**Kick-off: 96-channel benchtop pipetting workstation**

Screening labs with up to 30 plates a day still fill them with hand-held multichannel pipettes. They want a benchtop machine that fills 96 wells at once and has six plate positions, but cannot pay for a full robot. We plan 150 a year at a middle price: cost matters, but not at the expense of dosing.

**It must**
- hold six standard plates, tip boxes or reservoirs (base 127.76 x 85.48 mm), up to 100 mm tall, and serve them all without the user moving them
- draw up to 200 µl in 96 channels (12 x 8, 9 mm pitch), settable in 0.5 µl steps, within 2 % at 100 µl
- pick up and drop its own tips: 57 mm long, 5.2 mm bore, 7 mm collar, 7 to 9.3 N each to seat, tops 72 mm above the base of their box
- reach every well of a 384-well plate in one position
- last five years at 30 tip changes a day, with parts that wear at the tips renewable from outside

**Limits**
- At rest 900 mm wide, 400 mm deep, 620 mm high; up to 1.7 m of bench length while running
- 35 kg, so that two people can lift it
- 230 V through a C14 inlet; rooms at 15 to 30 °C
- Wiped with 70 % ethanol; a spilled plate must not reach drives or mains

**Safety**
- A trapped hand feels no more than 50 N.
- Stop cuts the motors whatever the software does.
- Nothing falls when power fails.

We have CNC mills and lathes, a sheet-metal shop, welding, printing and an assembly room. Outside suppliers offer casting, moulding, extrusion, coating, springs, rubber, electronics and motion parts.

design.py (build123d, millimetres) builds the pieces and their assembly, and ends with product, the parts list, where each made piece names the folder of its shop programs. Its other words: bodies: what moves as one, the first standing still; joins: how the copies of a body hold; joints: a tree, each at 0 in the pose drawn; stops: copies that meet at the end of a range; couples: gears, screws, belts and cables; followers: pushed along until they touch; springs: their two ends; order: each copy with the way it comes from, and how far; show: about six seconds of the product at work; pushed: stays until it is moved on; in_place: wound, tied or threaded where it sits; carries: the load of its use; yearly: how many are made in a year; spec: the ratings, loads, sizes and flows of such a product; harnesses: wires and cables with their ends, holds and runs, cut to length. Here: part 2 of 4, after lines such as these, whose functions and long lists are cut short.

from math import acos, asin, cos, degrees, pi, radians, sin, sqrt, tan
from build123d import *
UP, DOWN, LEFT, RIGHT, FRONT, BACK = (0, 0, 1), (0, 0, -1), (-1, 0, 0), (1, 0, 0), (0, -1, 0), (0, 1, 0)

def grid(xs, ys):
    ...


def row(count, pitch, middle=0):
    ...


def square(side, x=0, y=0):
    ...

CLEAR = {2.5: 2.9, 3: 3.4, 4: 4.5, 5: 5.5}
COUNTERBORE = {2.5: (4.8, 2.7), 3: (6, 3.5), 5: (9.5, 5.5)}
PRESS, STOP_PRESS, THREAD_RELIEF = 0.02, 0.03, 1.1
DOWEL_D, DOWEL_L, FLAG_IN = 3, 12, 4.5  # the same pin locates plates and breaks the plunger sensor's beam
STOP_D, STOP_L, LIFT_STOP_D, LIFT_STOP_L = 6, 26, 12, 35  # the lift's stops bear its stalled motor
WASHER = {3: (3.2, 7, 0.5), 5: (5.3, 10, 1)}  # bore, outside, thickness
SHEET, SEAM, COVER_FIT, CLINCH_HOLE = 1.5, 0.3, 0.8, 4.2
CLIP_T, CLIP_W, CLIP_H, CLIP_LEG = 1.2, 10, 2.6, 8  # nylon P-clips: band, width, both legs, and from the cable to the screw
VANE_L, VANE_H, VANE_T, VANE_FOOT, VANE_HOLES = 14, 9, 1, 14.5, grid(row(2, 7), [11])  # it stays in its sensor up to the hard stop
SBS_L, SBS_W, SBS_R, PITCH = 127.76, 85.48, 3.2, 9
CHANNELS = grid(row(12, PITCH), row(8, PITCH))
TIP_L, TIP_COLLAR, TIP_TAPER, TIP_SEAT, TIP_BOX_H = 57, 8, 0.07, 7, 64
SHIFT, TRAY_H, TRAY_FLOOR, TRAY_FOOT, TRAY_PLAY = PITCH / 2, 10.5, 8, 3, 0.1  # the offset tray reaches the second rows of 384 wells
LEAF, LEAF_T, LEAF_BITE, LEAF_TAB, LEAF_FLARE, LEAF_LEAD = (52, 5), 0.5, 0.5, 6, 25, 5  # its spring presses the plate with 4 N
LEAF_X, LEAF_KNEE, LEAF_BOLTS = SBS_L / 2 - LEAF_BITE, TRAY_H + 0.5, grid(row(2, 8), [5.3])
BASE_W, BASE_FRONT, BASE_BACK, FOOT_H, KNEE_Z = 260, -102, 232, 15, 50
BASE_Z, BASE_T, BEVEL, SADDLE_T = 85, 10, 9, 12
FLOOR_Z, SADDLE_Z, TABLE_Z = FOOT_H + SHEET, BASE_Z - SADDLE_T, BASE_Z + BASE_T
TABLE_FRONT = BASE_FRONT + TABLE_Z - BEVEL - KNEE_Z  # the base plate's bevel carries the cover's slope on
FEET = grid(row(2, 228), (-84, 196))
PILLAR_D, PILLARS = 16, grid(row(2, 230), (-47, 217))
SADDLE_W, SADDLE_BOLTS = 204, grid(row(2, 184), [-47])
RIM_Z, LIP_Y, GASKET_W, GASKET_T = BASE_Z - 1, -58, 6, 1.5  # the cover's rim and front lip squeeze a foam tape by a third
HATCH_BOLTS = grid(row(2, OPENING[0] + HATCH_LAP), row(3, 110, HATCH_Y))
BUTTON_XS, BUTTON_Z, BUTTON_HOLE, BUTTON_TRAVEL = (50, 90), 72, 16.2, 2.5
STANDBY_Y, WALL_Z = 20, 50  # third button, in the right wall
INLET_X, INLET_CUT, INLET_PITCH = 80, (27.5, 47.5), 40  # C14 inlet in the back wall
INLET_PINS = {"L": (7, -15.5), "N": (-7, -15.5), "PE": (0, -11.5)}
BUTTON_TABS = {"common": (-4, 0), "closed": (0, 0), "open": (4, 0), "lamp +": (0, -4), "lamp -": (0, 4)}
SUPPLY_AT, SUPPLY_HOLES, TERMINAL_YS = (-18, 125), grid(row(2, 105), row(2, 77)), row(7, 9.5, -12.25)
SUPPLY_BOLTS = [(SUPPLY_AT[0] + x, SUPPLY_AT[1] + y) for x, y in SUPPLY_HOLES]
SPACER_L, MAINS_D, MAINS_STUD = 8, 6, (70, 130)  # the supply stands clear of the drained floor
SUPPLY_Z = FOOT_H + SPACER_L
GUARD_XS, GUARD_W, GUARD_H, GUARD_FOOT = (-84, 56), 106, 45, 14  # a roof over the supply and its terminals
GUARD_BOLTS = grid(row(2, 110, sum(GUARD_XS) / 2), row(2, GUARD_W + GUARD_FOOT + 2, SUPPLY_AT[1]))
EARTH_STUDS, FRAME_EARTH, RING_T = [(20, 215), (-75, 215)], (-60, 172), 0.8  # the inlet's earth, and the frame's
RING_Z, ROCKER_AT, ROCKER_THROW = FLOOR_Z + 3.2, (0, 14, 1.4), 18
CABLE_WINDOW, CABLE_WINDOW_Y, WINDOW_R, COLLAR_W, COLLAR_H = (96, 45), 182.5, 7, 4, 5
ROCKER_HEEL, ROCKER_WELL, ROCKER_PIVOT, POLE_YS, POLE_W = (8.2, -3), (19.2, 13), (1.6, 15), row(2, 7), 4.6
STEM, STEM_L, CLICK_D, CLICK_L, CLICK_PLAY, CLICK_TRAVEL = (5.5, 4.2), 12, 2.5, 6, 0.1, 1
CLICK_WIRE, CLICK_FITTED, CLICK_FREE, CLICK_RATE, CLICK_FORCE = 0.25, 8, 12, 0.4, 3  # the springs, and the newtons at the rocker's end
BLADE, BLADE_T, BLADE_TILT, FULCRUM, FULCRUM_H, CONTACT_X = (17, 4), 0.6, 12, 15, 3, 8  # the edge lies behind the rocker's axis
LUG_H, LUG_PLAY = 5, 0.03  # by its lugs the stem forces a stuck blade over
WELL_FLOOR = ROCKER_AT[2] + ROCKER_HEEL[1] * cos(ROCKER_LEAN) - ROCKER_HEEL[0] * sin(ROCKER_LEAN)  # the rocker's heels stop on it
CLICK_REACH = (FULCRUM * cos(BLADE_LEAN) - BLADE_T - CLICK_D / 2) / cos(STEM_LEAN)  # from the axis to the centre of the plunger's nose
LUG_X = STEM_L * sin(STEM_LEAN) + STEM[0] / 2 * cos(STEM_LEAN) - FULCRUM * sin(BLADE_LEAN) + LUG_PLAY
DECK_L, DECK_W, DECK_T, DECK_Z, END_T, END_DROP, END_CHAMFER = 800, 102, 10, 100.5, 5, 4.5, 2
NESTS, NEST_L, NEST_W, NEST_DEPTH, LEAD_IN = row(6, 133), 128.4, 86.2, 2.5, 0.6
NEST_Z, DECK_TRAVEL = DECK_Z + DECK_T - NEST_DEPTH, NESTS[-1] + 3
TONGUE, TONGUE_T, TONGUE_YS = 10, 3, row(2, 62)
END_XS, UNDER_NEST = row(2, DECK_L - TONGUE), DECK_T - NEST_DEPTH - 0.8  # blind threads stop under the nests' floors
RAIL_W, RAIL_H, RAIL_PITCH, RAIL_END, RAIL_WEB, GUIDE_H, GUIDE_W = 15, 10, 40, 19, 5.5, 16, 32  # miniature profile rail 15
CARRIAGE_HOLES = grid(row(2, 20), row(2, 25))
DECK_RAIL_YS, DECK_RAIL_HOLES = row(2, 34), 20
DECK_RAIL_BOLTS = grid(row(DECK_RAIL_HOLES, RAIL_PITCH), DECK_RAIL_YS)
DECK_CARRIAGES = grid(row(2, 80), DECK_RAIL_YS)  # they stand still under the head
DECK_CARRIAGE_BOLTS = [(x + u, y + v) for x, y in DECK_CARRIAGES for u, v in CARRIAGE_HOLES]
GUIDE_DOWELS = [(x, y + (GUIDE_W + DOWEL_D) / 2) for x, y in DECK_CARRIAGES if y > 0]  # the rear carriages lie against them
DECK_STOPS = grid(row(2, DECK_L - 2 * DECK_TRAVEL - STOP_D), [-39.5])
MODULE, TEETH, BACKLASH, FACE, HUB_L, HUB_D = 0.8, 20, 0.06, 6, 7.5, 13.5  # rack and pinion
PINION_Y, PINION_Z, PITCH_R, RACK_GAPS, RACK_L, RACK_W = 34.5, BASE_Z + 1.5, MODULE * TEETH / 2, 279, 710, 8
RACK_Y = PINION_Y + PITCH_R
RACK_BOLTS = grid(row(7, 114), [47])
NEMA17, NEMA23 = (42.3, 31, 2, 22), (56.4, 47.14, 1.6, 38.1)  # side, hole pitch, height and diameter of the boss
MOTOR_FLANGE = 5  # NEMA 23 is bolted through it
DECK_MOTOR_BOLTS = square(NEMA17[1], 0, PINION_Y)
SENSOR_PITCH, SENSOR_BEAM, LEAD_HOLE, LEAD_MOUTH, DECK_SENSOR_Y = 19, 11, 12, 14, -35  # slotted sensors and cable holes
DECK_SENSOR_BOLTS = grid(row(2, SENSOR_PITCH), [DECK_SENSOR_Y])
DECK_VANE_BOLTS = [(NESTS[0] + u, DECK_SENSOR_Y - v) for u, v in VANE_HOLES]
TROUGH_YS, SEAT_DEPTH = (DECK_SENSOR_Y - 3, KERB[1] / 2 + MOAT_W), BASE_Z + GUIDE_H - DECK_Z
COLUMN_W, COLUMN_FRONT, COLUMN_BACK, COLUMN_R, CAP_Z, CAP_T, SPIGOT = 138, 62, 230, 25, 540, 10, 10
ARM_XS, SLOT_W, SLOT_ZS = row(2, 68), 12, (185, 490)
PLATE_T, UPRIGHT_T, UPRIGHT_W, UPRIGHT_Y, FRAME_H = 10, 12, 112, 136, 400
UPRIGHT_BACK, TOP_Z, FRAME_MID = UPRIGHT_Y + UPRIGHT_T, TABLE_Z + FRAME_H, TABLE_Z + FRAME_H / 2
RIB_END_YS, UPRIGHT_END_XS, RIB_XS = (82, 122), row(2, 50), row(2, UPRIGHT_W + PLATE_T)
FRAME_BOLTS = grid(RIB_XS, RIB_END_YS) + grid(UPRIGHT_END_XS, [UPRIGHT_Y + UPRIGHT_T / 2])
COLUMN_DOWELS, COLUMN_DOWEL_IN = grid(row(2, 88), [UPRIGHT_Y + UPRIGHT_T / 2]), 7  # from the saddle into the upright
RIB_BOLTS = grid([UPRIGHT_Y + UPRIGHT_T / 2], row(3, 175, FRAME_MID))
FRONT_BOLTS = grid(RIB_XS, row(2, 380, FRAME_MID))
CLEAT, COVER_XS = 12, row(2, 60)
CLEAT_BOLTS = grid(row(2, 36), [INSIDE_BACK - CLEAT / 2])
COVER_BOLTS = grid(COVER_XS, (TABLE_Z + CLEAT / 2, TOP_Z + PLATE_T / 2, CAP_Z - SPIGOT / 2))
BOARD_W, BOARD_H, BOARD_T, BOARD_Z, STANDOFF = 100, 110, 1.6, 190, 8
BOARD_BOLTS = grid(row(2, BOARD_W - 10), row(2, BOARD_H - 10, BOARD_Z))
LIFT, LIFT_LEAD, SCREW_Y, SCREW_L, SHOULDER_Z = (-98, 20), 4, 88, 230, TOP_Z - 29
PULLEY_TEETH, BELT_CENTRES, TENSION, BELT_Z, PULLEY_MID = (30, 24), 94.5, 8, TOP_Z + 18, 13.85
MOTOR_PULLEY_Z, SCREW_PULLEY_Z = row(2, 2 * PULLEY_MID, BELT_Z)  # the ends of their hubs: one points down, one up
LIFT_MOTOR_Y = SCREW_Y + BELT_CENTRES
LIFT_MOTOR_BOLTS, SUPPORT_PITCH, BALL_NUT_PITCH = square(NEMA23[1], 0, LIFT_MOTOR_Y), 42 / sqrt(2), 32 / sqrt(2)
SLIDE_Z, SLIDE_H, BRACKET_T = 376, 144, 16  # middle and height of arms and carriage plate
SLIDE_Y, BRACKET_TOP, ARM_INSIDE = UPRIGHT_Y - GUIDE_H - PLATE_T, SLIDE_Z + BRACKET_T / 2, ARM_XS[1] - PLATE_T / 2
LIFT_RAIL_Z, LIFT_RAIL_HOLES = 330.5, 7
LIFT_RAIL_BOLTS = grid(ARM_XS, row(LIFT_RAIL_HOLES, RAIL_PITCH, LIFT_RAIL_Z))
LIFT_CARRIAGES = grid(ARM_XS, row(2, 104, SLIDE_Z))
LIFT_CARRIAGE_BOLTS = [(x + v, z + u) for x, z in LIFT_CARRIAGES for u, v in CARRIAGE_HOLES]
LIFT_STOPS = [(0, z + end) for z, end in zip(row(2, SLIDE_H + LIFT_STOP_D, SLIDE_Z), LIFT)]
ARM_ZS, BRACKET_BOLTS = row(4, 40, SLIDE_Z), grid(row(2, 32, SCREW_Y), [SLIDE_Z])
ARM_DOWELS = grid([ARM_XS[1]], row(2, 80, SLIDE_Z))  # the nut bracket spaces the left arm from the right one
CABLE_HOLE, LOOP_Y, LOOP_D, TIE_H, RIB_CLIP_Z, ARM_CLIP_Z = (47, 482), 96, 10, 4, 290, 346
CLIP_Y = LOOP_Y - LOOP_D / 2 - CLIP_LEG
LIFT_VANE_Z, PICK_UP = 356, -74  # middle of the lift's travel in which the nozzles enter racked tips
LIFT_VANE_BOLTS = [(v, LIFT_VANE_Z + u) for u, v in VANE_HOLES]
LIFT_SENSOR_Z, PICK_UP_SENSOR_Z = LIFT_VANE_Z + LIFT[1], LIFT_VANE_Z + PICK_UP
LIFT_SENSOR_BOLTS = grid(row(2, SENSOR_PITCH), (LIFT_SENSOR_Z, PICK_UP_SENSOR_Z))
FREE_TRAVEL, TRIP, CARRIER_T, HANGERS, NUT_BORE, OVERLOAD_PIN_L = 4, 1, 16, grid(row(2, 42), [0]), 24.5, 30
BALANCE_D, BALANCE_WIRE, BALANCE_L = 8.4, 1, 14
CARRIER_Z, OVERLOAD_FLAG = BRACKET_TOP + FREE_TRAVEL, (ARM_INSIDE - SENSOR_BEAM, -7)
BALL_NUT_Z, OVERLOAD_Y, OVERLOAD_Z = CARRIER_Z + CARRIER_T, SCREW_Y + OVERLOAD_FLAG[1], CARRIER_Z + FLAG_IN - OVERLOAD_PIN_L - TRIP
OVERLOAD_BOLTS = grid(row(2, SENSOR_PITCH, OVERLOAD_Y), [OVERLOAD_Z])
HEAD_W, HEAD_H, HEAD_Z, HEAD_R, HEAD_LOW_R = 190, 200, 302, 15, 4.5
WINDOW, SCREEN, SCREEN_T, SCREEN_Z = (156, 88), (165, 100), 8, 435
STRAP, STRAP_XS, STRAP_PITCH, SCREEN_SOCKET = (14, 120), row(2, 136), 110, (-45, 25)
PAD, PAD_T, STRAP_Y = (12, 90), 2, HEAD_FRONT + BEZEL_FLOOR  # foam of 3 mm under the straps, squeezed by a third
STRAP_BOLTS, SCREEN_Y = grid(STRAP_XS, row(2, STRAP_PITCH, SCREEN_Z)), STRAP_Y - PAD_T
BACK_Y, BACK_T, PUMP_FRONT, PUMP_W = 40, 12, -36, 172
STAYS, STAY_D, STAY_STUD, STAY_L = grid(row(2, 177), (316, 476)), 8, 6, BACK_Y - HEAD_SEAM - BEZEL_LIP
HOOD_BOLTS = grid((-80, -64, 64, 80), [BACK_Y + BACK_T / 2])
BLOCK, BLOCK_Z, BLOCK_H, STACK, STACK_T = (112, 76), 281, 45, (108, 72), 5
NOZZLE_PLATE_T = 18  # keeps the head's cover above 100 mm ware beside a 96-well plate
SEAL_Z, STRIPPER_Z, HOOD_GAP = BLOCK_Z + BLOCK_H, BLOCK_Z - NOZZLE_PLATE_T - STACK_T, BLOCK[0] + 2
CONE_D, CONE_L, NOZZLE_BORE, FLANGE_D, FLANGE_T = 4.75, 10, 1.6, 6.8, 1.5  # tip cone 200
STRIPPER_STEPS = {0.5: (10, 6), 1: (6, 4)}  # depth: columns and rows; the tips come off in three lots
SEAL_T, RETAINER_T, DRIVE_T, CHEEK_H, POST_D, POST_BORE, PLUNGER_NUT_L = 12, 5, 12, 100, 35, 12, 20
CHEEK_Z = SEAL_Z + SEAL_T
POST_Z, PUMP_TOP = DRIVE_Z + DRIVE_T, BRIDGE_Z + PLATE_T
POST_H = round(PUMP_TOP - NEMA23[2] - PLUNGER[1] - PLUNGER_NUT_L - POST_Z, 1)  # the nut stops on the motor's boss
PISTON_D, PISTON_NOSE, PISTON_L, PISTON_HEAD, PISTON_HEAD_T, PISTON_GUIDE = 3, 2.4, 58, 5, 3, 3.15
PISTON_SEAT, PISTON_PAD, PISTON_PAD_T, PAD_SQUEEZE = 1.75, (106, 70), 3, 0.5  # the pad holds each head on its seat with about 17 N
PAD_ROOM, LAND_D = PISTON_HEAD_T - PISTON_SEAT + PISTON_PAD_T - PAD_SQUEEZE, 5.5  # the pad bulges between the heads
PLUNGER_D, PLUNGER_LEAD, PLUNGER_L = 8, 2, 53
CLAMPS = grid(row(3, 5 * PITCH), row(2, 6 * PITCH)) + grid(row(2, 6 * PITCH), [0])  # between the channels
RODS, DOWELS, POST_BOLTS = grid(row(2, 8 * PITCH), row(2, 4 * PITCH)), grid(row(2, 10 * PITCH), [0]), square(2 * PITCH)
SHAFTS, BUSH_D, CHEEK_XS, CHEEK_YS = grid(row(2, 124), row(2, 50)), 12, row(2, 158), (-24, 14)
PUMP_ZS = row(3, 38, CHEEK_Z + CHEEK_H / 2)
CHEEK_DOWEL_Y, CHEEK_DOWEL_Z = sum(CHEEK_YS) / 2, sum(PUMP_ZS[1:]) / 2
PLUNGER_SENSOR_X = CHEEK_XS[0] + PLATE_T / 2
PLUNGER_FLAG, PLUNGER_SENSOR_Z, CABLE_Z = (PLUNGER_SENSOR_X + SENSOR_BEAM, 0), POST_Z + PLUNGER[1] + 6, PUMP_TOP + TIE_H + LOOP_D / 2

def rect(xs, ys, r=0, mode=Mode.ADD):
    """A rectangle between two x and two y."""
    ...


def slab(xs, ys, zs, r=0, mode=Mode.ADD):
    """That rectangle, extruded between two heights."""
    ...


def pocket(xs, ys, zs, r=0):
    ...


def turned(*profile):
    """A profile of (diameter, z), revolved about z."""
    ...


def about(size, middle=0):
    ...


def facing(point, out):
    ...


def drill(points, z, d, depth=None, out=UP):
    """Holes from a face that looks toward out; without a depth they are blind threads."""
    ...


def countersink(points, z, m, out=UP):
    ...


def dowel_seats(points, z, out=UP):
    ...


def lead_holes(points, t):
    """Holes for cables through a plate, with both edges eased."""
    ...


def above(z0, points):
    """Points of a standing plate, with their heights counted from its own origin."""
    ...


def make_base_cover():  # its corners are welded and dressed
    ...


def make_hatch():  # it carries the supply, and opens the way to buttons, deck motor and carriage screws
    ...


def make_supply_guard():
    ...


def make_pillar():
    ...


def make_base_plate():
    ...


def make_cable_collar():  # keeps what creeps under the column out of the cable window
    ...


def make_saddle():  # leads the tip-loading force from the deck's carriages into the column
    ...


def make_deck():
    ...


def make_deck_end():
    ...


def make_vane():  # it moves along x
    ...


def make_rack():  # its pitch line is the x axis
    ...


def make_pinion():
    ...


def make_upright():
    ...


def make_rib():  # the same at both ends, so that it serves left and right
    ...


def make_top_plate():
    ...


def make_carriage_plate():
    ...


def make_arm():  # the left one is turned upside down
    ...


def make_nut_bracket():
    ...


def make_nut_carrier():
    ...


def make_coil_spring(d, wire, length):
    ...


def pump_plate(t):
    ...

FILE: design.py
def make_retainer():  # the piston heads float sideways in it
    with BuildPart() as plate:
        slab(about(STACK[0] + 2), about(STACK[1] + 2), (0, RETAINER_T), 3)
        drill(CHANNELS, RETAINER_T, PISTON_D + 0.4, RETAINER_T)
        drill(CHANNELS, RETAINER_T, PISTON_HEAD + 0.5, PISTON_SEAT)
        drill(CLAMPS, RETAINER_T, 2.5, RETAINER_T)
    return plate.part


def make_piston_pad():
    with BuildPart() as pad:
        slab(*map(about, PISTON_PAD), (0, PISTON_PAD_T), 5)
        drill(CLAMPS, PISTON_PAD_T, LAND_D + 0.5, PISTON_PAD_T)
    return pad.part


def make_drive_plate():
    with BuildPart() as plate:
        slab(about(144), about(STACK[1] + 2), (0, DRIVE_T), 3)
        with BuildSketch():  # the retainer seats on the rim, and on a land at each screw
            RectangleRounded(*[size + 1 for size in PISTON_PAD], 5.5)
            with Locations(*CLAMPS):
                Circle(LAND_D / 2, mode=Mode.SUBTRACT)
        extrude(amount=PAD_ROOM, mode=Mode.SUBTRACT)
        drill(SHAFTS, DRIVE_T, BUSH_D, DRIVE_T)  # H7: the bushes are sold oversize
        drill(CLAMPS, DRIVE_T, CLEAR[2.5], DRIVE_T)
        drill(POST_BOLTS, DRIVE_T, 4, DRIVE_T)
        drill([PLUNGER_FLAG], DRIVE_T, DOWEL_D - PRESS, FLAG_IN)
    return plate.part


def make_nut_post():  # gives the screw's end room above the pistons
    with BuildPart() as post:
        turned((POST_BORE, 0), (POST_D, 0), (POST_D, POST_H), (POST_BORE, POST_H))
        drill(POST_BOLTS, POST_H, CLEAR[4], POST_H)
    return post.part


def make_cheek():
    with BuildPart() as cheek:
        slab((PUMP_FRONT, BACK_Y), (0, CHEEK_H), (0, PLATE_T))
        lead_holes([(0, PLUNGER_SENSOR_Z - CHEEK_Z)], PLATE_T)
        drill(grid(about(SENSOR_PITCH), [PLUNGER_SENSOR_Z - CHEEK_Z]), PLATE_T, 3, PLATE_T)
        drill(above(CHEEK_Z, grid([BACK_Y], PUMP_ZS)), PLATE_T / 2, 5, out=RIGHT)
        dowel_seats([(BACK_Y, CHEEK_DOWEL_Z - CHEEK_Z)], PLATE_T / 2, RIGHT)
        dowel_seats([(CHEEK_DOWEL_Y, 0)], PLATE_T / 2, FRONT)
        for z, out in (0, FRONT), (CHEEK_H, BACK):
            drill(grid(CHEEK_YS, [z]), PLATE_T / 2, 5, out=out)
    return cheek.part


def make_bridge():
    with BuildPart() as bridge:
        pump_plate(PLATE_T)
        drill([(0, 0)], PLATE_T, NEMA23[3] + 0.3, PLATE_T)
        drill(square(NEMA23[1]), PLATE_T, 5, PLATE_T)
    return bridge.part


# ---------------------------------------------------------------- bought parts

def make_screw(spec):
    standard, m, length = screw_size(spec)
    with BuildPart() as screw:
        if standard == "ISO4762":
            d = {2.5: 4.5, 3: 5.5, 4: 7, 5: 8.5}[m]
            head, key = [(m, 0), (d, 0), (d, m)], {2.5: 2, 3: 2.5, 4: 3, 5: 4}[m]
        elif standard == "ISO7380":
            head, key = [(m, 0), (1.9 * m, 0), (1.9 * m, 0.55 * m)], int(m + 1) / 2
        elif standard == "ISO10642":
            head, key = [(m, -0.62 * m), (2.24 * m, 0)], int(m + 1) / 2
        else:
            head, key = [(m, 0)], m / 2
        top = head[-1][1]
        turned((0, -length), (0.76 * m, -length), (m, 0.12 * m - length), *head, (0, top))
        if standard == "ISO7380":
            fillet(screw.edges().sort_by(Axis.Z)[-1], 0.5 * m)
        with BuildSketch(Plane.XY.offset(top)):
            RegularPolygon(key / 2, 6, major_radius=False)
        extrude(amount=-0.4 * m, mode=Mode.SUBTRACT)
    return screw.part


def make_hexagon(flats, height, bore):
    with BuildPart() as nut:
        with BuildSketch():
            RegularPolygon(flats / 2, 6, major_radius=False)
            Circle(bore / 2, mode=Mode.SUBTRACT)
        extrude(amount=height)
    return nut.part


def make_insert_nut(m):
    flats, metal, height = {3: (5.5, 2.4, 4), 4: (7, 3.2, 5), 5: (8, 4.7, 6.2)}[m]
    with BuildPart() as nut:
        add(make_hexagon(flats, metal, m))
        turned((m, metal), (0.94 * flats, metal), (0.8 * flats, height), (m, height))
    return nut.part


def make_clinch_nut():
    with BuildPart() as nut:
        turned((3, -0.9), (CLINCH_HOLE, -0.9), (CLINCH_HOLE, 0), (6.3, 0), (6.3, 1.5), (3, 1.5))
    return nut.part


def make_washer(m):
    bore, d, t = WASHER[m]
    with BuildPart() as washer:
        turned((bore, 0), (d, 0), (d, t), (bore, t))
    return washer.part


def make_shoulder_screw():
    length = FREE_TRAVEL + CARRIER_T
    with BuildPart() as screw:
        turned((0, -9.5), (5, -9.5), (5, -2.4), (3.9, -2.4), (3.9, 0), (6, 0), (6, length), (10, length), (10, length + 4.5), (0, length + 4.5))
        with BuildSketch(screw.faces().sort_by(Axis.Z)[-1]):
            RegularPolygon(1.5, 6, major_radius=False)
        extrude(amount=-2.4, mode=Mode.SUBTRACT)
    return screw.part


def make_round(d, length, bore=0):
    with BuildPart() as pin:
        turned((bore, 0), (d - 0.6, 0), (d, 0.3), (d, length - 0.3), (d - 0.6, length), (bore, length))
    return pin.part


def make_standoff():
    with BuildPart() as standoff:
        add(make_hexagon(5.5, STANDOFF, 3))
        turned((0, -6), (3, -6), (3, 2), (0, 2))
    return standoff.part


def make_guide_shaft():
    with BuildPart() as shaft:
        add(make_round(7.97, CHEEK_H))
        drill([(0, 0)], CHEEK_H, 4)
        drill([(0, 0)], 0, 4, out=DOWN)
    return shaft.part


def make_o_ring(bore):
    with BuildPart() as ring:
        with BuildSketch(Plane.XZ), Locations((bore / 2 + 0.5, 0)):
            RegularPolygon(0.5, 8, major_radius=False, rotation=22.5)
        revolve(axis=Axis.Z)
    return ring.part


def make_rim_gasket():
    with BuildPart() as gasket:
        slab(about(BASE_W), (TABLE_FRONT, BASE_BACK), (-GASKET_T, 0))
        pocket(about(BASE_W - 2 * GASKET_W), (TABLE_FRONT + GASKET_W, BASE_BACK - GASKET_W), (-GASKET_T, 0))
    return gasket.part


def make_foot():
    with BuildPart() as foot:
        turned((5.3, 0), (5.3, -4.2), (11, -4.2), (11, -FOOT_H), (23, -FOOT_H), (30, 0))
        fillet(foot.edges().group_by(Axis.Z)[0].sort_by(SortBy.LENGTH)[-1], 2)
    return foot.part


def rail_length(holes):
    return (holes - 1) * RAIL_PITCH + 2 * RAIL_END


def rail_bar(length, play=0):
    side, waist = RAIL_W / 2 + play, 6.3 + play
    with BuildPart() as bar:
        with BuildSketch(Plane.YZ):
            Polygon((0, 0), (side, 0), (side, 4.5), (waist, 5.8), (waist, 6.8), (side, 8), (side, RAIL_H + play), (0, RAIL_H + play), align=None)
            mirror(about=Plane.YZ)
        extrude(amount=length / 2, both=True)
    return bar.part


def make_rail(holes):
    with BuildPart() as rail:
        add(rail_bar(rail_length(holes)))
        with Locations((0, 0, RAIL_H)), GridLocations(RAIL_PITCH, 1, holes, 1):
            CounterBoreHole(1.75, 3, RAIL_H - RAIL_WEB)
    return rail.part


def make_carriage():
    with BuildPart() as carriage:
        slab(about(26.7), about(GUIDE_W), (4, GUIDE_H))
        slab(about(42.1), about(31), (4, GUIDE_H - 0.6))
        add(rail_bar(43, 0.04), mode=Mode.SUBTRACT)
        drill(CARRIAGE_HOLES, GUIDE_H, 3, 4)
    return carriage.part


def make_motor(frame, length, shaft):
    side, pitch, rise, boss = frame
    with BuildPart() as motor:
        slab(about(side), about(side), (-length, 0))
        chamfer(motor.edges().filter_by(Axis.Z), 3)
        turned((0, 0), (boss, 0), (boss, rise), (0, rise))
        drill([(0, 0)], rise, shaft + 0.06, 20 + rise)
        if frame == NEMA17:
            drill(square(pitch), 0, 3, 4.5)
        else:
            drill(square(pitch), 0, 5.1, MOTOR_FLANGE)
            for corner in square(side):  # room for screw heads and nuts
                pocket(*[about(side - pitch + 9.6, middle) for middle in corner], (-length, -MOTOR_FLANGE), 4.8)
    return motor.part


def make_motor_shaft(d, length):
    with BuildPart() as shaft:
        turned((0, -20), (d - 0.02, -20), (d - 0.02, length), (0, length))
        pocket((d / 2 - 0.5, d), about(d), (length - 15, length))
    return shaft.part


def make_plunger_screw():
    with BuildPart() as screw:
        turned((0, -20), (PLUNGER_D, -20), (PLUNGER_D, PLUNGER_L - 1), (PLUNGER_D - 2, PLUNGER_L), (0, PLUNGER_L))
    return screw.part


def make_plunger_nut():
    with BuildPart() as nut:
        turned((PLUNGER_D, 0), (POST_D, 0), (POST_D, 5), (16, 5), (16, PLUNGER_NUT_L), (PLUNGER_D, PLUNGER_NUT_L))
        drill(POST_BOLTS, 5, CLEAR[4], 5)
    return nut.part


def make_ball_screw():  # it hangs from its fixed bearing, with the lower end free
    with BuildPart() as screw:
        turned((0, -SCREW_L), (12, -SCREW_L), (12, 0), (10, 0), (10, 36), (7.98, 36), (7.98, 61), (0, 61))
        pocket((3.5, 5), about(8), (53, 61))
    return screw.part


def make_ball_nut():
    with BuildPart() as nut:
        turned((12, -30), (24, -30), (24, 0), (40, 0), (40, 10), (12, 10))
        slab(about(40), about(30), (-30, 10), mode=Mode.INTERSECT)
        drill(square(BALL_NUT_PITCH), 10, CLEAR[4], 10)
    return nut.part


def make_screw_support():  # the back of its flange bears on the top plate while tips are pressed on
    with BuildPart() as housing:
        turned((16.06, 2), (34, 2), (34, 19), (52, 19), (52, 29), (16.06, 29))
        slab(about(42), about(42), (0, 29), mode=Mode.INTERSECT)
        drill(square(SUPPORT_PITCH), 29, CLEAR[4], 10)
    return housing.part


def pulley_d(teeth):
    return 3 * teeth / pi - 0.76


def make_pulley(teeth, hub, flange):
    d = pulley_d(teeth)
    with BuildPart() as pulley:
        turned((8, 0), (hub, 0), (hub, 7.5), (flange, 7.5), (flange, 8.7), (d, 8.7), (d, 19), (flange, 19), (flange, 20.2), (8, 20.2))
        drill([(hub / 2, 0)], 3.75, 4, hub / 2, RIGHT)
        drill([(0, hub / 2)], 3.75, 4, hub / 2, BACK)
    return pulley.part


def make_belt():
    with BuildPart() as belt:
        with BuildSketch():
            for grown, mode in (1.2, Mode.ADD), (0, Mode.SUBTRACT):
                a, b = [pulley_d(teeth) / 2 + grown for teeth in PULLEY_TEETH]
                s = (a - b) / BELT_CENTRES
                c = sqrt(1 - s * s)
                with BuildLine():
                    near = ThreePointArc((-a * c, a * s), (0, -a), (a * c, a * s))
                    far = ThreePointArc((b * c, BELT_CENTRES + b * s), (0, BELT_CENTRES + b), (-b * c, BELT_CENTRES + b * s))
                    Line(near @ 1, far @ 0)
                    Line(far @ 1, near @ 0)
                make_face(mode=mode)
        extrude(amount=4.5, both=True)
    return belt.part


def make_home_sensor(ears=90):  # the flag passes along x; the leads leave through the foot
    with BuildPart() as sensor:
        with BuildSketch(), Locations(Rot(0, 0, ears)):
            RectangleRounded(26, 7, 3)
            with GridLocations(SENSOR_PITCH, 1, 2, 1):
                Circle(1.6, mode=Mode.SUBTRACT)
        extrude(amount=3)
        slab(about(7), about(13), (0, 14))
        pocket(about(7), about(5), (5, 14))
    return sensor.part


def make_screen():
    with BuildPart() as screen:
        slab(about(SCREEN[0]), about(SCREEN[1]), (0, SCREEN_T), 4)
        slab(about(116), about(80), (-4, 0))
        slab(*map(about, (14.5, 7.5), SCREEN_SOCKET), (-11, -4))  # JST XH socket
        pocket(*map(about, (12.7, 6.1), SCREEN_SOCKET), (-11, -5))
    return screen.part


def make_screen_pad():
    with BuildPart() as pad:
        slab(*map(about, PAD), (0, PAD_T))
    return pad.part


def make_button_body():
    with BuildPart() as body:
        turned((0, -26), (14, -26), (14, -15), (16, -15), (16, 0), (18, 0), (18, 1.2), (16.4, 2), (13.7, 2), (13.7, -3), (0, -3))
        with Locations((0, 0, -29.5)), Locations(*BUTTON_TABS.values()):
            Box(0.5, 2.8, 7)
    return body.part


def make_button():
    with BuildPart() as button:
        turned((0, -0.5), (13.6, -0.5), (13.6, 2), (13, 2.3), (0, 2.3))
    return button.part


def make_inlet():
    with BuildPart() as inlet:
        slab(about(31), about(51.5), (0, 3), 2)
        slab(about(50), about(10), (0, 3), 4)
        slab(about(INLET_CUT[0] - 0.4), about(INLET_CUT[1] - 0.4), (-24, 0), 2)
        with BuildSketch(Plane.XY.offset(3)), Locations((0, -13.5)):
            Polygon((-12.3, -8.3), (12.3, -8.3), (12.3, 3.3), (7.3, 8.3), (-7.3, 8.3), (-12.3, 3.3), align=None)
        extrude(amount=-16.5, mode=Mode.SUBTRACT)
        for x, y in INLET_PINS.values():  # pins and their tabs
            slab(about(2, x), about(4, y), (-14, 1.5))
            slab(about(0.8, x), about(4.8, y), (-32, -24))
        pocket(*map(about, ROCKER_WELL, ROCKER_AT), (WELL_FLOOR, 3))
        with BuildSketch(*[Plane(Vector(ROCKER_AT) + (0, y, -FULCRUM), RIGHT, FRONT) for y in POLE_YS]):  # a chamber for each pole
            rect(about(ROCKER_WELL[0]), (-FULCRUM_H, FULCRUM))
            Polygon((-1, -FULCRUM_H), (1, -FULCRUM_H), (0, 0), align=None, mode=Mode.SUBTRACT)  # the common terminal's edge
            for side in -1, 1:  # the fixed contact, and the open blade's rest; terminals are one with the housing
                with Locations(Location((0, 0), -side * BLADE_TILT)):
                    rect(about(1, side * CONTACT_X), (-FULCRUM_H, 0), mode=Mode.SUBTRACT)
        extrude(amount=POLE_W / 2, both=True, mode=Mode.SUBTRACT)
        with Locations(facing(ROCKER_AT, BACK)):
            Cylinder((ROCKER_PIVOT[0] + CLICK_PLAY) / 2, ROCKER_PIVOT[1] + 2 * CLICK_PLAY, mode=Mode.SUBTRACT)
        pocket(about(7), about(2, -2.7), (1.5, 3))  # notch of the fuse drawer
        countersink(grid(about(INLET_PITCH), [0]), 3, 3)
    return inlet.part


def make_rocker():
    x, z = ROCKER_HEEL
    with BuildPart() as rocker:
        with BuildSketch(Plane.XZ):
            Polygon((-x, z), (x, z), (8.8, 3.2), (0, 1.8), (-8.8, 3.2), align=None)
        extrude(amount=6.4, both=True)
        Cylinder(ROCKER_PIVOT[0] / 2, ROCKER_PIVOT[1], rotation=(90, 0, 0))
        for y in POLE_YS:  # stems
            slab(*map(about, STEM, (0, y)), (-STEM_L, z))
        drill(grid([0], POLE_YS), -STEM_L, CLICK_D + CLICK_PLAY, STEM_L - CLICK_REACH + CLICK_L + CLICK_FITTED, DOWN)
    return rocker.part


def make_rocker_plunger():  # greased
    with BuildPart() as plunger:
        Cylinder(CLICK_D / 2, CLICK_L, align=(Align.CENTER, Align.CENTER, Align.MIN))
        Sphere(CLICK_D / 2)
    return plunger.part


def make_contact_blade():
    with BuildPart() as blade:
        slab(*map(about, BLADE), (0, BLADE_T))
        for x in about(2 * LUG_X + BLADE_T):
            slab(about(BLADE_T, x), about(BLADE[1] / 2), (BLADE_T, LUG_H))
    return blade.part


def make_power_supply():
    with BuildPart() as supply:
        slab((-64.5, 47.5), about(97), (0, 30))
        slab(about(129), about(97), (0, 4))
        slab((47.5, 62.5), about(68, -12.25), (4, 25))
        for y in TERMINAL_YS:  # screw terminals between barriers
            pocket((47.5, 62.5), about(8, y), (17, 25))
        drill(grid(row(12, 8, -8.5), row(10, 8)), 30, 5, 1)
        drill(SUPPLY_HOLES, 0, 3, 3, DOWN)
    return supply.part


def make_p_clip(d):  # the cable lies along y, and the legs point along x
    t, screw = CLIP_T, d / 2 + CLIP_LEG
    loop, bend, axis, leg, tip = (d + t) / 2, 1 + t / 2, d / 2 + t, 1.5 * t + 0.2, screw + CLIP_W / 2
    fall = degrees(asin((axis - leg - bend) / (loop + bend)))
    knee = (loop + bend) * cos(radians(fall))
    with BuildPart() as clip:
        with BuildLine(Plane.XZ) as path:
            Line((tip, t / 2), (0, t / 2))
            CenterArc((0, axis), loop, -90, -270 - fall)
            CenterArc((knee, leg + bend), bend, 180 - fall, 90 + fall)
            Line((knee, leg), (tip, leg))
        with BuildSketch(Plane((tip, 0, t / 2), BACK, LEFT)):
            Rectangle(CLIP_W, t)
        sweep(path=path.line)
        drill([(screw, 0)], CLIP_H, 4.4, CLIP_H)
        fillet(clip.edges().filter_by(Axis.Z).group_by(Axis.X)[-1], 0.4 * CLIP_W)
    return clip.part


def make_tie_mount():  # the cable lies along x
    with BuildPart() as mount:
        slab(about(10), about(10), (0, TIE_H), 1)
        pocket(about(4), about(10), (1, 2.8))
    return mount.part


# ---------------------------------------------------------------- labware

def make_tip():  # tip 200, slim enough to reach the floor of 384 wells
    with BuildPart() as tip:
        turned((5.2, 0), (5.2 - TIP_TAPER * CONE_L, -CONE_L), (4.4, -22), (2.6, -33), (0.5, -TIP_L), (1, -TIP_L), (3.3, -33), (5.2, -22),
               (5.6, -TIP_COLLAR), (7, -TIP_COLLAR), (7, 0))
    return tip.part


def sbs_body(flange, height, size=(123.5, 81.5)):
    slab(about(SBS_L), about(SBS_W), (0, flange), SBS_R)
    slab(about(size[0]), about(size[1]), (flange, height), 2)


def make_tip_box():  # tip hole 200
    with BuildPart() as box:
        sbs_body(50, 54, (124.5, 82.3))
        slab(about(113), about(75), (54, TIP_BOX_H), 3)
        pocket(about(122), about(80), (2, 48), 2)
        pocket(about(109), about(71), (48, TIP_BOX_H - 8), 2)
        drill(CHANNELS, TIP_BOX_H, 5.8, 8)
    return box.part


def make_reservoir():
    with BuildPart() as reservoir:
        sbs_body(2.4, 48, (124.5, 82.3))
        for x in row(5, 22):
            slab(about(1, x), about(84), (2.4, 48))
        pocket(about(120), about(78), (2, 48), 2)
    return reservoir.part


def make_tube_block():
    with BuildPart() as block:
        sbs_body(13, 43, (116, 78))
        with Locations(Location((-SBS_L / 2, -SBS_W / 2, 0), 45)):  # keyed corner
            Box(21, 21, 90, mode=Mode.SUBTRACT)
        drill(CHANNELS, 43, 6.4, 20)
    return block.part


def make_well_plate(height, d):  # wells 96
    with BuildPart() as plate:
        sbs_body(2.4, height)
        drill(CHANNELS, height, d, height - 2)
    return plate.part


def make_plate_384():
    with BuildPart() as plate:
        sbs_body(2.4, 26)
        with Locations((0, 0, 26)), GridLocations(SHIFT, SHIFT, 24, 16):
            Box(3.7, 3.7, 48, mode=Mode.SUBTRACT)
    return plate.part


# ---------------------------------------------------------------- screws: size, the way they come from, places

def flat(points, z):
    return [(x, y, z) for x, y in points]


def across(points, y):
    return [(x, y, z) for x, z in points]


def beside(points, x):
    return [(x, y, z) for y, z in points]


INLET_BOLTS = grid(about(INLET_PITCH, INLET_X), [WALL_Z])
SUNK = {m: depth for m, (_, depth) in COUNTERBORE.items()}
SCREWS = {
    "feet": ("ISO4762 M5x14", DOWN, flat(FEET, FOOT_H - 4.2)),
    "pillars": ("ISO4762 M5x12", DOWN, flat(PILLARS, FOOT_H)),
    "supply": ("ISO7380 M3x12", DOWN, flat(SUPPLY_BOLTS, FOOT_H - SHEET - WASHER[3][2])),  # they may enter it by 2 at most
    "hatch": ("ISO7380 M3x5", DOWN, flat(HATCH_BOLTS, FOOT_H - SHEET)),
    "guard": ("ISO7380 M3x5", DOWN, flat(GUARD_BOLTS, FOOT_H - SHEET)),
    "inlet": ("ISO10642 M3x10", BACK, across(INLET_BOLTS, BASE_BACK + 3)),
    "base plate": ("ISO10642 M5x20", UP, flat(PILLARS, TABLE_Z)),
    "earth": ("ISO4762 M4x8", UP, [(*FRAME_EARTH, TABLE_Z + RING_T)]),
    "saddle": ("ISO4762 M5x20", DOWN, flat(SADDLE_BOLTS, SADDLE_Z)),
    "deck carriages": ("ISO4762 M3x12", DOWN, flat(DECK_CARRIAGE_BOLTS, SADDLE_Z + SUNK[3])),
    "deck motor": ("ISO4762 M3x12", UP, flat(DECK_MOTOR_BOLTS, BASE_Z - SUNK[3])),
    "pinion": ("ISO4026 M3x4", RIGHT, [(6, PINION_Y, PINION_Z + HUB_L / 2)]),
    "deck sensor": ("ISO7380 M3x8", UP, flat(DECK_SENSOR_BOLTS, BASE_Z + 3)),
    "deck rails": ("ISO4762 M3x10", DOWN, flat(DECK_RAIL_BOLTS, BASE_Z + GUIDE_H - RAIL_WEB)),
    "rack": ("ISO4762 M3x12", DOWN, flat(RACK_BOLTS, DECK_Z + SEAT_DEPTH - FACE)),
    "deck vane": ("ISO7380 M3x5", DOWN, flat(DECK_VANE_BOLTS, DECK_Z)),
    "tray spring": ("ISO7380 M2.5x5", RIGHT, [(NESTS[4] + LEAF_X + LEAF_T, y, NEST_Z + z) for y, z in LEAF_BOLTS]),
    "column": ("ISO4762 M5x35", DOWN, flat(FRAME_BOLTS, SADDLE_Z)),
    "top plate": ("ISO4762 M5x20", UP, flat(FRAME_BOLTS, TOP_Z + PLATE_T)),
    "lift rails": ("ISO4762 M3x12", FRONT, across(LIFT_RAIL_BOLTS, UPRIGHT_Y - RAIL_WEB)),
    "lift sensors": ("ISO7380 M3x8", FRONT, across(LIFT_SENSOR_BOLTS, UPRIGHT_Y - 3)),
    "lift vane": ("ISO7380 M3x5", BACK, across(LIFT_VANE_BOLTS, SLIDE_Y + PLATE_T + VANE_T)),
    "rib clip": ("ISO7380 M4x8", LEFT, [(UPRIGHT_W / 2 - CLIP_H, CLIP_Y, RIB_CLIP_Z)]),
    "arm clip": ("ISO7380 M4x8", LEFT, [(ARM_XS[0] - PLATE_T / 2 - CLIP_H, CLIP_Y, ARM_CLIP_Z)]),
    "lift carriages": ("ISO4762 M3x10", FRONT, across(LIFT_CARRIAGE_BOLTS, SLIDE_Y + SUNK[3])),
    "arms": ("ISO4762 M5x16", BACK, across(grid(ARM_XS, ARM_ZS), SLIDE_Y + PLATE_T - SUNK[5])),
    "overload sensor": ("ISO7380 M3x8", LEFT, beside(OVERLOAD_BOLTS, ARM_INSIDE - 3)),
    "ball nut": ("ISO4762 M4x16", UP, flat(square(BALL_NUT_PITCH, 0, SCREW_Y), BALL_NUT_Z + 10)),
    "support": ("ISO4762 M4x16", DOWN, flat(square(SUPPORT_PITCH, 0, SCREW_Y), TOP_Z - 10)),
    "lift motor": ("ISO4762 M5x25", DOWN, flat(LIFT_MOTOR_BOLTS, TOP_Z - MOTOR_FLANGE)),
    "screw pulley": ("ISO4026 M4x4", RIGHT, [(7.5, SCREW_Y, SCREW_PULLEY_Z - 3.75)]),
    "motor pulley": ("ISO4026 M4x4", RIGHT, [(7.5, LIFT_MOTOR_Y, MOTOR_PULLEY_Z + 3.75)]),

    "screw pulley side": ("ISO4026 M4x4", FRONT, [(0, SCREW_Y - 8, SCREW_PULLEY_Z - 3.75)]),
    "motor pulley side": ("ISO4026 M4x4", BACK, [(0, LIFT_MOTOR_Y + 8, MOTOR_PULLEY_Z + 3.75)]),
    "controller": ("ISO7380 M3x5", BACK, across(BOARD_BOLTS, UPRIGHT_BACK + STANDOFF + BOARD_T)),
    "column front": ("ISO7380 M3x8", FRONT, across(FRONT_BOLTS, COLUMN_FRONT)),
    "cleat": ("ISO4762 M4x20", UP, flat(CLEAT_BOLTS, TABLE_Z + CLEAT)),
    "column cover": ("ISO7380 M3x8", BACK, across(COVER_BOLTS, COLUMN_BACK)),
    "head plate": ("ISO4762 M5x16", FRONT, across(grid(ARM_XS, ARM_ZS), BACK_Y + SUNK[5])),
    "pump": ("ISO4762 M5x25", BACK, across(grid(CHEEK_XS, PUMP_ZS), BACK_Y + BACK_T)),
    "nozzle plate": ("ISO4762 M2.5x20", DOWN, flat(CLAMPS, BLOCK_Z - NOZZLE_PLATE_T + SUNK[2.5])),
    "stripper": ("ISO10642 M2.5x8", DOWN, flat(RODS, STRIPPER_Z + min(STRIPPER_STEPS))),
    "block": ("ISO4762 M2.5x14", UP, flat(CLAMPS, CHEEK_Z - SUNK[2.5])),
    "retainer": ("ISO4762 M2.5x16", UP, flat(CLAMPS, POST_Z)),
    "plunger nut": ("ISO4762 M4x45", UP, flat(POST_BOLTS, POST_Z + POST_H + 5)),
    "cheeks": ("ISO4762 M5x25", DOWN, flat(grid(CHEEK_XS, CHEEK_YS), SEAL_Z)),
    "bridge": ("ISO4762 M5x20", UP, flat(grid(CHEEK_XS, CHEEK_YS), PUMP_TOP)),
    "shaft feet": ("ISO4762 M4x20", DOWN, flat(SHAFTS, SEAL_Z)),
    "shaft tops": ("ISO4762 M4x20", UP, flat(SHAFTS, PUMP_TOP)),
    "plunger motor": ("ISO4762 M5x14", UP, flat(square(NEMA23[1]), PUMP_TOP + MOTOR_FLANGE)),
    "plunger sensor": ("ISO7380 M3x8", RIGHT, beside(grid(about(SENSOR_PITCH), [PLUNGER_SENSOR_Z]), PLUNGER_SENSOR_X + 3)),
    "head cover": ("ISO7380 M3x8", DOWN, flat(HOOD_BOLTS, HEAD_Z)),
    "straps": ("ISO4762 M4x8", BACK, across(STRAP_BOLTS, STRAP_Y + SHEET)),
    "stays": ("ISO4762 M4x20", BACK, across(STAYS, BACK_Y + BACK_T)),
}
for hand, way in ("left", LEFT), ("right", RIGHT):
    SCREWS[f"{hand} end"] = "ISO10642 M3x8", DOWN, flat(grid([way[0] * END_XS[1]], TONGUE_YS), DECK_Z - TONGUE_T)
    SCREWS[f"{hand} rib"] = "ISO4762 M5x16", way, beside(RIB_BOLTS, way[0] * (RIB_XS[1] + PLATE_T / 2 - SUNK[5]))
    SCREWS[f"{hand} arm"] = "ISO4762 M5x16", way, beside(BRACKET_BOLTS, way[0] * (ARM_XS[1] + PLATE_T / 2 - SUNK[5]))


def screw_size(spec):
    standard, size = spec.split(" M")
    return standard, *map(float, size.split("x"))


def screw_name(spec):
    standard, size = spec.split()
    return {"ISO4762": "Cap", "ISO7380": "Button head", "ISO10642": "Countersunk", "ISO4026": "Set"}[standard] + " screw " + size


def screws(spec):
    """Every screw of one size, in its place."""
    screw = make_screw(spec)
    return [facing(point, out) * screw for size, out, points in SCREWS.values() if size == spec for point in points]


def screws_of(*uses):
    """The names of the screws that have these uses."""
    counts, names = {}, []
    for use, (spec, _, points) in SCREWS.items():
        first = counts.get(spec, 0)
        counts[spec] = first + len(points)
        if use in uses:
            names += copies(screw_name(spec), len(points), first + 1)
    return names


def copies(name, count, first=1):
    return [f"{name}-{first + k}" for k in range(count)]


def each(piece, points, turn=Location()):
    return [Pos(point) * turn * piece for point in points]


TO_FRONT, TO_BACK = Plane.XZ.location, Plane((0, 0, 0), LEFT, BACK).location
TO_RIGHT, TO_LEFT = Plane.YZ.location, Plane((0, 0, 0), BACK, LEFT).location
UPRIGHT_RUN, OVER = Plane((0, 0, 0), UP, FRONT).location, Rot(180, 0, 0)
BUTTONS = [Location((x, BASE_FRONT + BUTTON_Z - KNEE_Z, BUTTON_Z), (45, 0, 0)) for x in BUTTON_XS] + [Pos(BASE_W / 2, STANDBY_Y, WALL_Z) * TO_RIGHT]
INLET = Pos(INLET_X, BASE_BACK, WALL_Z) * TO_BACK
ROCKER = INLET * Location(ROCKER_AT, (0, -ROCKER_THROW / 2, 0))
CLICKS = [ROCKER * Pos(0, y, -CLICK_REACH) for y in POLE_YS]
BLADES = [INLET * Pos(ROCKER_AT) * Location((0, y, -FULCRUM), (0, BLADE_TILT, 0)) for y in POLE_YS]
PINS = [(host, out, at) for host, out, points in (  # dowels: what each is pressed into, the way it stands out, its place
    ("Cylinder block-1", DOWN, flat(DOWELS, BLOCK_Z)), ("Cylinder block-1", UP, flat(DOWELS, SEAL_Z)), ("Saddle-1", UP, flat(GUIDE_DOWELS, BASE_Z)),
    ("Arm-2", FRONT, across(ARM_DOWELS, BACK_Y + BACK_T)), ("Arm-2", BACK, across(ARM_DOWELS, SLIDE_Y)),
    *[(cheek, DOWN, [(x, CHEEK_DOWEL_Y, CHEEK_Z)]) for cheek, x in zip(copies("Cheek", 2), CHEEK_XS)],
    *[(cheek, BACK, [(x, BACK_Y, CHEEK_DOWEL_Z)]) for cheek, x in zip(copies("Cheek", 2), CHEEK_XS)]) for at in points]
BALANCE_SEATS = [(x, SCREW_Y + y, BALL_NUT_Z - BALANCE_L) for x, y in HANGERS]
CLIPS = {  # screwed clips: the copy, its size and its place
    "mains": ("Mains clip-1", MAINS_D, Plane((MAINS_STUD[0] + MAINS_D / 2 + CLIP_LEG, MAINS_STUD[1], FOOT_H), LEFT, UP).location),
    "rib low": ("Loop clip-1", LOOP_D, Plane((UPRIGHT_W / 2, LOOP_Y, RIB_CLIP_Z), FRONT, LEFT).location),
    "arm low": ("Loop clip-2", LOOP_D, Plane((ARM_XS[0] - PLATE_T / 2, LOOP_Y, ARM_CLIP_Z), FRONT, LEFT).location),
}
TIES = {  # cable tie mounts: what each sticks on, its place, the way it faces, the way of the cable
    "24 V": ("Supply guard-1", (32, 166, FOOT_H + GUARD_H), UP, LEFT),
    "keys front": ("Base cover-1", (106, 5, FLOOR_Z), UP, BACK),
    "keys middle": ("Base cover-1", (106, 80, FLOOR_Z), UP, BACK),
    "keys rear": ("Base cover-1", (BASE_W / 2 - SHEET, 140, WALL_Z), LEFT, BACK),
    "saddle left": ("Saddle-1", (-30, 125, SADDLE_Z), DOWN, BACK),
    "saddle front": ("Saddle-1", (40, 0, SADDLE_Z), DOWN, BACK),
    "saddle rear": ("Saddle-1", (-8, 125, SADDLE_Z), DOWN, BACK),
    "upright left": ("Upright-1", (-30, UPRIGHT_BACK, 315), BACK, DOWN),
    "upright middle": ("Upright-1", (-14, UPRIGHT_BACK, 305), BACK, DOWN),
    "upright low": ("Upright-1", (CABLE_HOLE[0], UPRIGHT_BACK, 345), BACK, UP),
    "upright high": ("Upright-1", (CABLE_HOLE[0], UPRIGHT_BACK, 385), BACK, UP),
    "rib high": ("Rib-2", (UPRIGHT_W / 2, LOOP_Y, 425), LEFT, DOWN),
    "arm high": ("Arm-1", (ARM_XS[0] - PLATE_T / 2, LOOP_Y, 380), LEFT, UP),
    "arm top": ("Arm-1", (ARM_XS[0], 70, SLIDE_Z + SLIDE_H / 2), UP, FRONT),
    "bridge": ("Bridge-1", (ARM_XS[0], 33, PUMP_TOP), UP, FRONT),
    "right arm": ("Arm-2", (ARM_XS[1] + PLATE_T / 2, OVERLOAD_Y, 410), RIGHT, UP),
    "right arm top": ("Arm-2", (ARM_XS[1], 70, SLIDE_Z + SLIDE_H / 2), UP, FRONT),
    "right bridge": ("Bridge-1", (ARM_XS[1], 33, PUMP_TOP), UP, FRONT),
    "head plate": ("Head plate-1", (0, BACK_Y, 476), FRONT, RIGHT),
}

if __name__ == "__main__":
    carriage, dowel, sensor, tip, ring = make_carriage(), make_round(DOWEL_D, DOWEL_L), make_home_sensor(), make_tip(), make_o_ring(3)
    deck_end, rib, arm, button, mount, vane = make_deck_end(), make_rib(), make_arm(), make_button(), make_tie_mount(), make_vane()
    assembly = Compound(children=[
        Pos(0, 0, FOOT_H) * make_base_cover(),  # Base cover-1
        *each(make_foot(), flat(FEET, FOOT_H)),  # Foot
        *each(make_insert_nut(5), flat(FEET, FLOOR_Z)),  # Nut M5
        *each(make_pillar(), flat(PILLARS, FLOOR_Z)),  # Pillar
        Pos(0, 0, FOOT_H - SHEET) * make_hatch(),  # Hatch-1
        Pos(0, 0, FOOT_H) * make_supply_guard(),  # Supply guard-1
        *each(make_clinch_nut(), flat(HATCH_BOLTS + GUARD_BOLTS, FLOOR_Z)),  # Clinch nut
        *each(make_round(6, SPACER_L, 3.2), flat(SUPPLY_BOLTS, FOOT_H)),  # Supply spacer
        Pos(*SUPPLY_AT, SUPPLY_Z) * make_power_supply(),  # Power supply-1
        *each(make_washer(3), flat(SUPPLY_BOLTS, FOOT_H - SHEET), OVER),  # Washer M3
        INLET * make_inlet(),  # Mains inlet-1
        ROCKER * make_rocker(),  # Mains rocker-1
        *[place * make_rocker_plunger() for place in CLICKS],  # Rocker plunger
        *[place * Pos(0, 0, CLICK_L) * make_coil_spring(CLICK_D - CLICK_PLAY, CLICK_WIRE, CLICK_FITTED) for place in CLICKS],  # Rocker spring
        *[place * make_contact_blade() for place in BLADES],  # Contact blade
        *each(make_insert_nut(3), across(INLET_BOLTS, BASE_BACK - SHEET), TO_FRONT),  # Nut M3
        *each(make_round(4, 12), flat(EARTH_STUDS, FOOT_H)),  # Earth stud
        *each(make_hexagon(7, 3.2, 4), flat(EARTH_STUDS, FLOOR_Z)),  # Earth nut
        Pos(*MAINS_STUD, FOOT_H - SHEET) * make_round(4, 12),  # Clip stud-1
        CLIPS["mains"][2] * make_p_clip(MAINS_D),  # Mains clip-1
        *each(make_insert_nut(4), flat(EARTH_STUDS, RING_Z + RING_T) + [(*MAINS_STUD, FOOT_H + CLIP_H)]),  # Nut M4
        *[place * make_button_body() for place in BUTTONS],  # Button body
        *[place * Pos(0, 0, -SHEET - 3) * make_hexagon(18, 3, 16) for place in BUTTONS],  # Button nut
        BUTTONS[0] * button,  # Stop button-1
        BUTTONS[1] * button,  # Start button-1
        BUTTONS[2] * button,  # Standby button-1
        Pos(0, 0, BASE_Z) * make_base_plate(),  # Base plate-1
        Pos(0, 0, BASE_Z) * make_rim_gasket(),  # Rim gasket-1
        Pos(0, CABLE_WINDOW_Y, TABLE_Z) * make_cable_collar(),  # Cable collar-1
        Pos(0, 0, SADDLE_Z) * make_saddle(),  # Saddle-1
        *each(carriage, flat(DECK_CARRIAGES, BASE_Z + GUIDE_H), OVER),  # Deck carriage
        *each(make_round(STOP_D, STOP_L), flat(DECK_STOPS, SADDLE_Z)),  # Stop pin
        *each(make_round(STOP_D, STOP_L), flat(COLUMN_DOWELS, TABLE_Z + COLUMN_DOWEL_IN - STOP_L)),  # Column dowel
        Pos(0, DECK_SENSOR_Y, BASE_Z) * make_home_sensor(ears=0),  # Deck sensor-1
        Pos(0, PINION_Y, SADDLE_Z) * make_motor(NEMA17, 48, 5),  # Deck motor-1
        Pos(0, PINION_Y, SADDLE_Z) * make_motor_shaft(5, 24),  # Deck motor shaft-1
        Pos(0, PINION_Y, PINION_Z) * make_pinion(),  # Pinion-1
        Pos(0, 0, DECK_Z) * make_deck(),  # Deck-1
        *[Rot(0, 0, turn) * Pos(DECK_L / 2, 0, DECK_Z) * TO_RIGHT * deck_end for turn in (180, 0)],  # Deck end
        *each(make_rail(DECK_RAIL_HOLES), flat(grid([0], DECK_RAIL_YS), BASE_Z + GUIDE_H), OVER),  # Deck rail
        Pos(0, RACK_Y, DECK_Z + SEAT_DEPTH - FACE) * make_rack(),  # Rack-1
        Pos(NESTS[0], DECK_SENSOR_Y, DECK_Z + VANE_T) * OVER * vane,  # Vane-1
        Pos(0, UPRIGHT_BACK, FRAME_MID) * TO_FRONT * make_upright(),  # Upright-1
        Pos(-UPRIGHT_W / 2, 0, FRAME_MID) * TO_LEFT * rib,  # Rib-1
        Pos(UPRIGHT_W / 2, 0, FRAME_MID) * TO_RIGHT * rib,  # Rib-2
        Pos(0, 0, TOP_Z) * make_top_plate(),  # Top plate-1
        *each(make_rail(LIFT_RAIL_HOLES), across(grid(ARM_XS, [LIFT_RAIL_Z]), UPRIGHT_Y), UPRIGHT_RUN),  # Lift rail
        *each(carriage, across(LIFT_CARRIAGES, UPRIGHT_Y), UPRIGHT_RUN),  # Lift carriage
        *each(make_round(LIFT_STOP_D, LIFT_STOP_L), across(LIFT_STOPS, UPRIGHT_BACK), TO_FRONT),  # Lift stop pin
        Pos(0, UPRIGHT_Y, LIFT_SENSOR_Z) * UPRIGHT_RUN * sensor,  # Home sensor-1
        Pos(0, UPRIGHT_Y, PICK_UP_SENSOR_Z) * UPRIGHT_RUN * sensor,  # Pickup sensor-1
        Pos(0, SLIDE_Y + PLATE_T, SLIDE_Z) * TO_FRONT * make_carriage_plate(),  # Carriage plate-1
        Plane((0, SLIDE_Y + PLATE_T, LIFT_VANE_Z), UP, BACK).location * vane,  # Vane-2
        Pos(ARM_XS[0] + PLATE_T / 2, 0, SLIDE_Z) * TO_LEFT * arm,  # Arm-1
        Pos(ARM_XS[1] - PLATE_T / 2, 0, SLIDE_Z) * TO_RIGHT * arm,  # Arm-2
        Pos(0, SCREW_Y, BRACKET_TOP - BRACKET_T) * make_nut_bracket(),  # Nut bracket-1
        *each(make_shoulder_screw(), [(x, SCREW_Y + y, BRACKET_TOP) for x, y in HANGERS]),  # Shoulder screw
        Pos(0, SCREW_Y, CARRIER_Z) * make_nut_carrier(),  # Nut carrier-1
        *each(make_coil_spring(BALANCE_D, BALANCE_WIRE, BALANCE_L), BALANCE_SEATS),  # Balance spring
        Pos(OVERLOAD_FLAG[0], OVERLOAD_Y, OVERLOAD_Z + TRIP) * make_round(DOWEL_D, OVERLOAD_PIN_L),  # Overload pin-1
        Plane((ARM_INSIDE, OVERLOAD_Y, OVERLOAD_Z), UP, LEFT).location * sensor,  # Overload sensor-1
        Location((0, SCREW_Y, BALL_NUT_Z), 90) * make_ball_nut(),  # Ball nut-1
        Pos(0, SCREW_Y, SHOULDER_Z) * make_ball_screw(),  # Ball screw-1
        Pos(0, SCREW_Y, SHOULDER_Z) * make_screw_support(),  # Screw support-1
        Pos(0, SCREW_Y, SHOULDER_Z) * make_round(16, 31, 10),  # Support inner ring-1
        Pos(0, SCREW_Y, SHOULDER_Z + 31) * make_hexagon(16, 5, 10),  # Lock nut-1
        Pos(0, LIFT_MOTOR_Y, TOP_Z) * make_motor(NEMA23, 96, 8),  # Lift motor-1
        Pos(0, LIFT_MOTOR_Y, TOP_Z) * make_motor_shaft(8, 21),  # Lift motor shaft-1
        *each(make_washer(5), flat(LIFT_MOTOR_BOLTS, TOP_Z + PLATE_T)),  # Washer M5
        *each(make_insert_nut(5), flat(LIFT_MOTOR_BOLTS, TOP_Z + PLATE_T + WASHER[5][2])),  # Nut M5
        Pos(0, SCREW_Y, SCREW_PULLEY_Z) * OVER * make_pulley(PULLEY_TEETH[0], 20, 32),  # Screw pulley-1
        Pos(0, LIFT_MOTOR_Y, MOTOR_PULLEY_Z) * make_pulley(PULLEY_TEETH[1], 16, 26),  # Motor pulley-1
        Pos(0, SCREW_Y, BELT_Z) * make_belt(),  # Timing belt-1
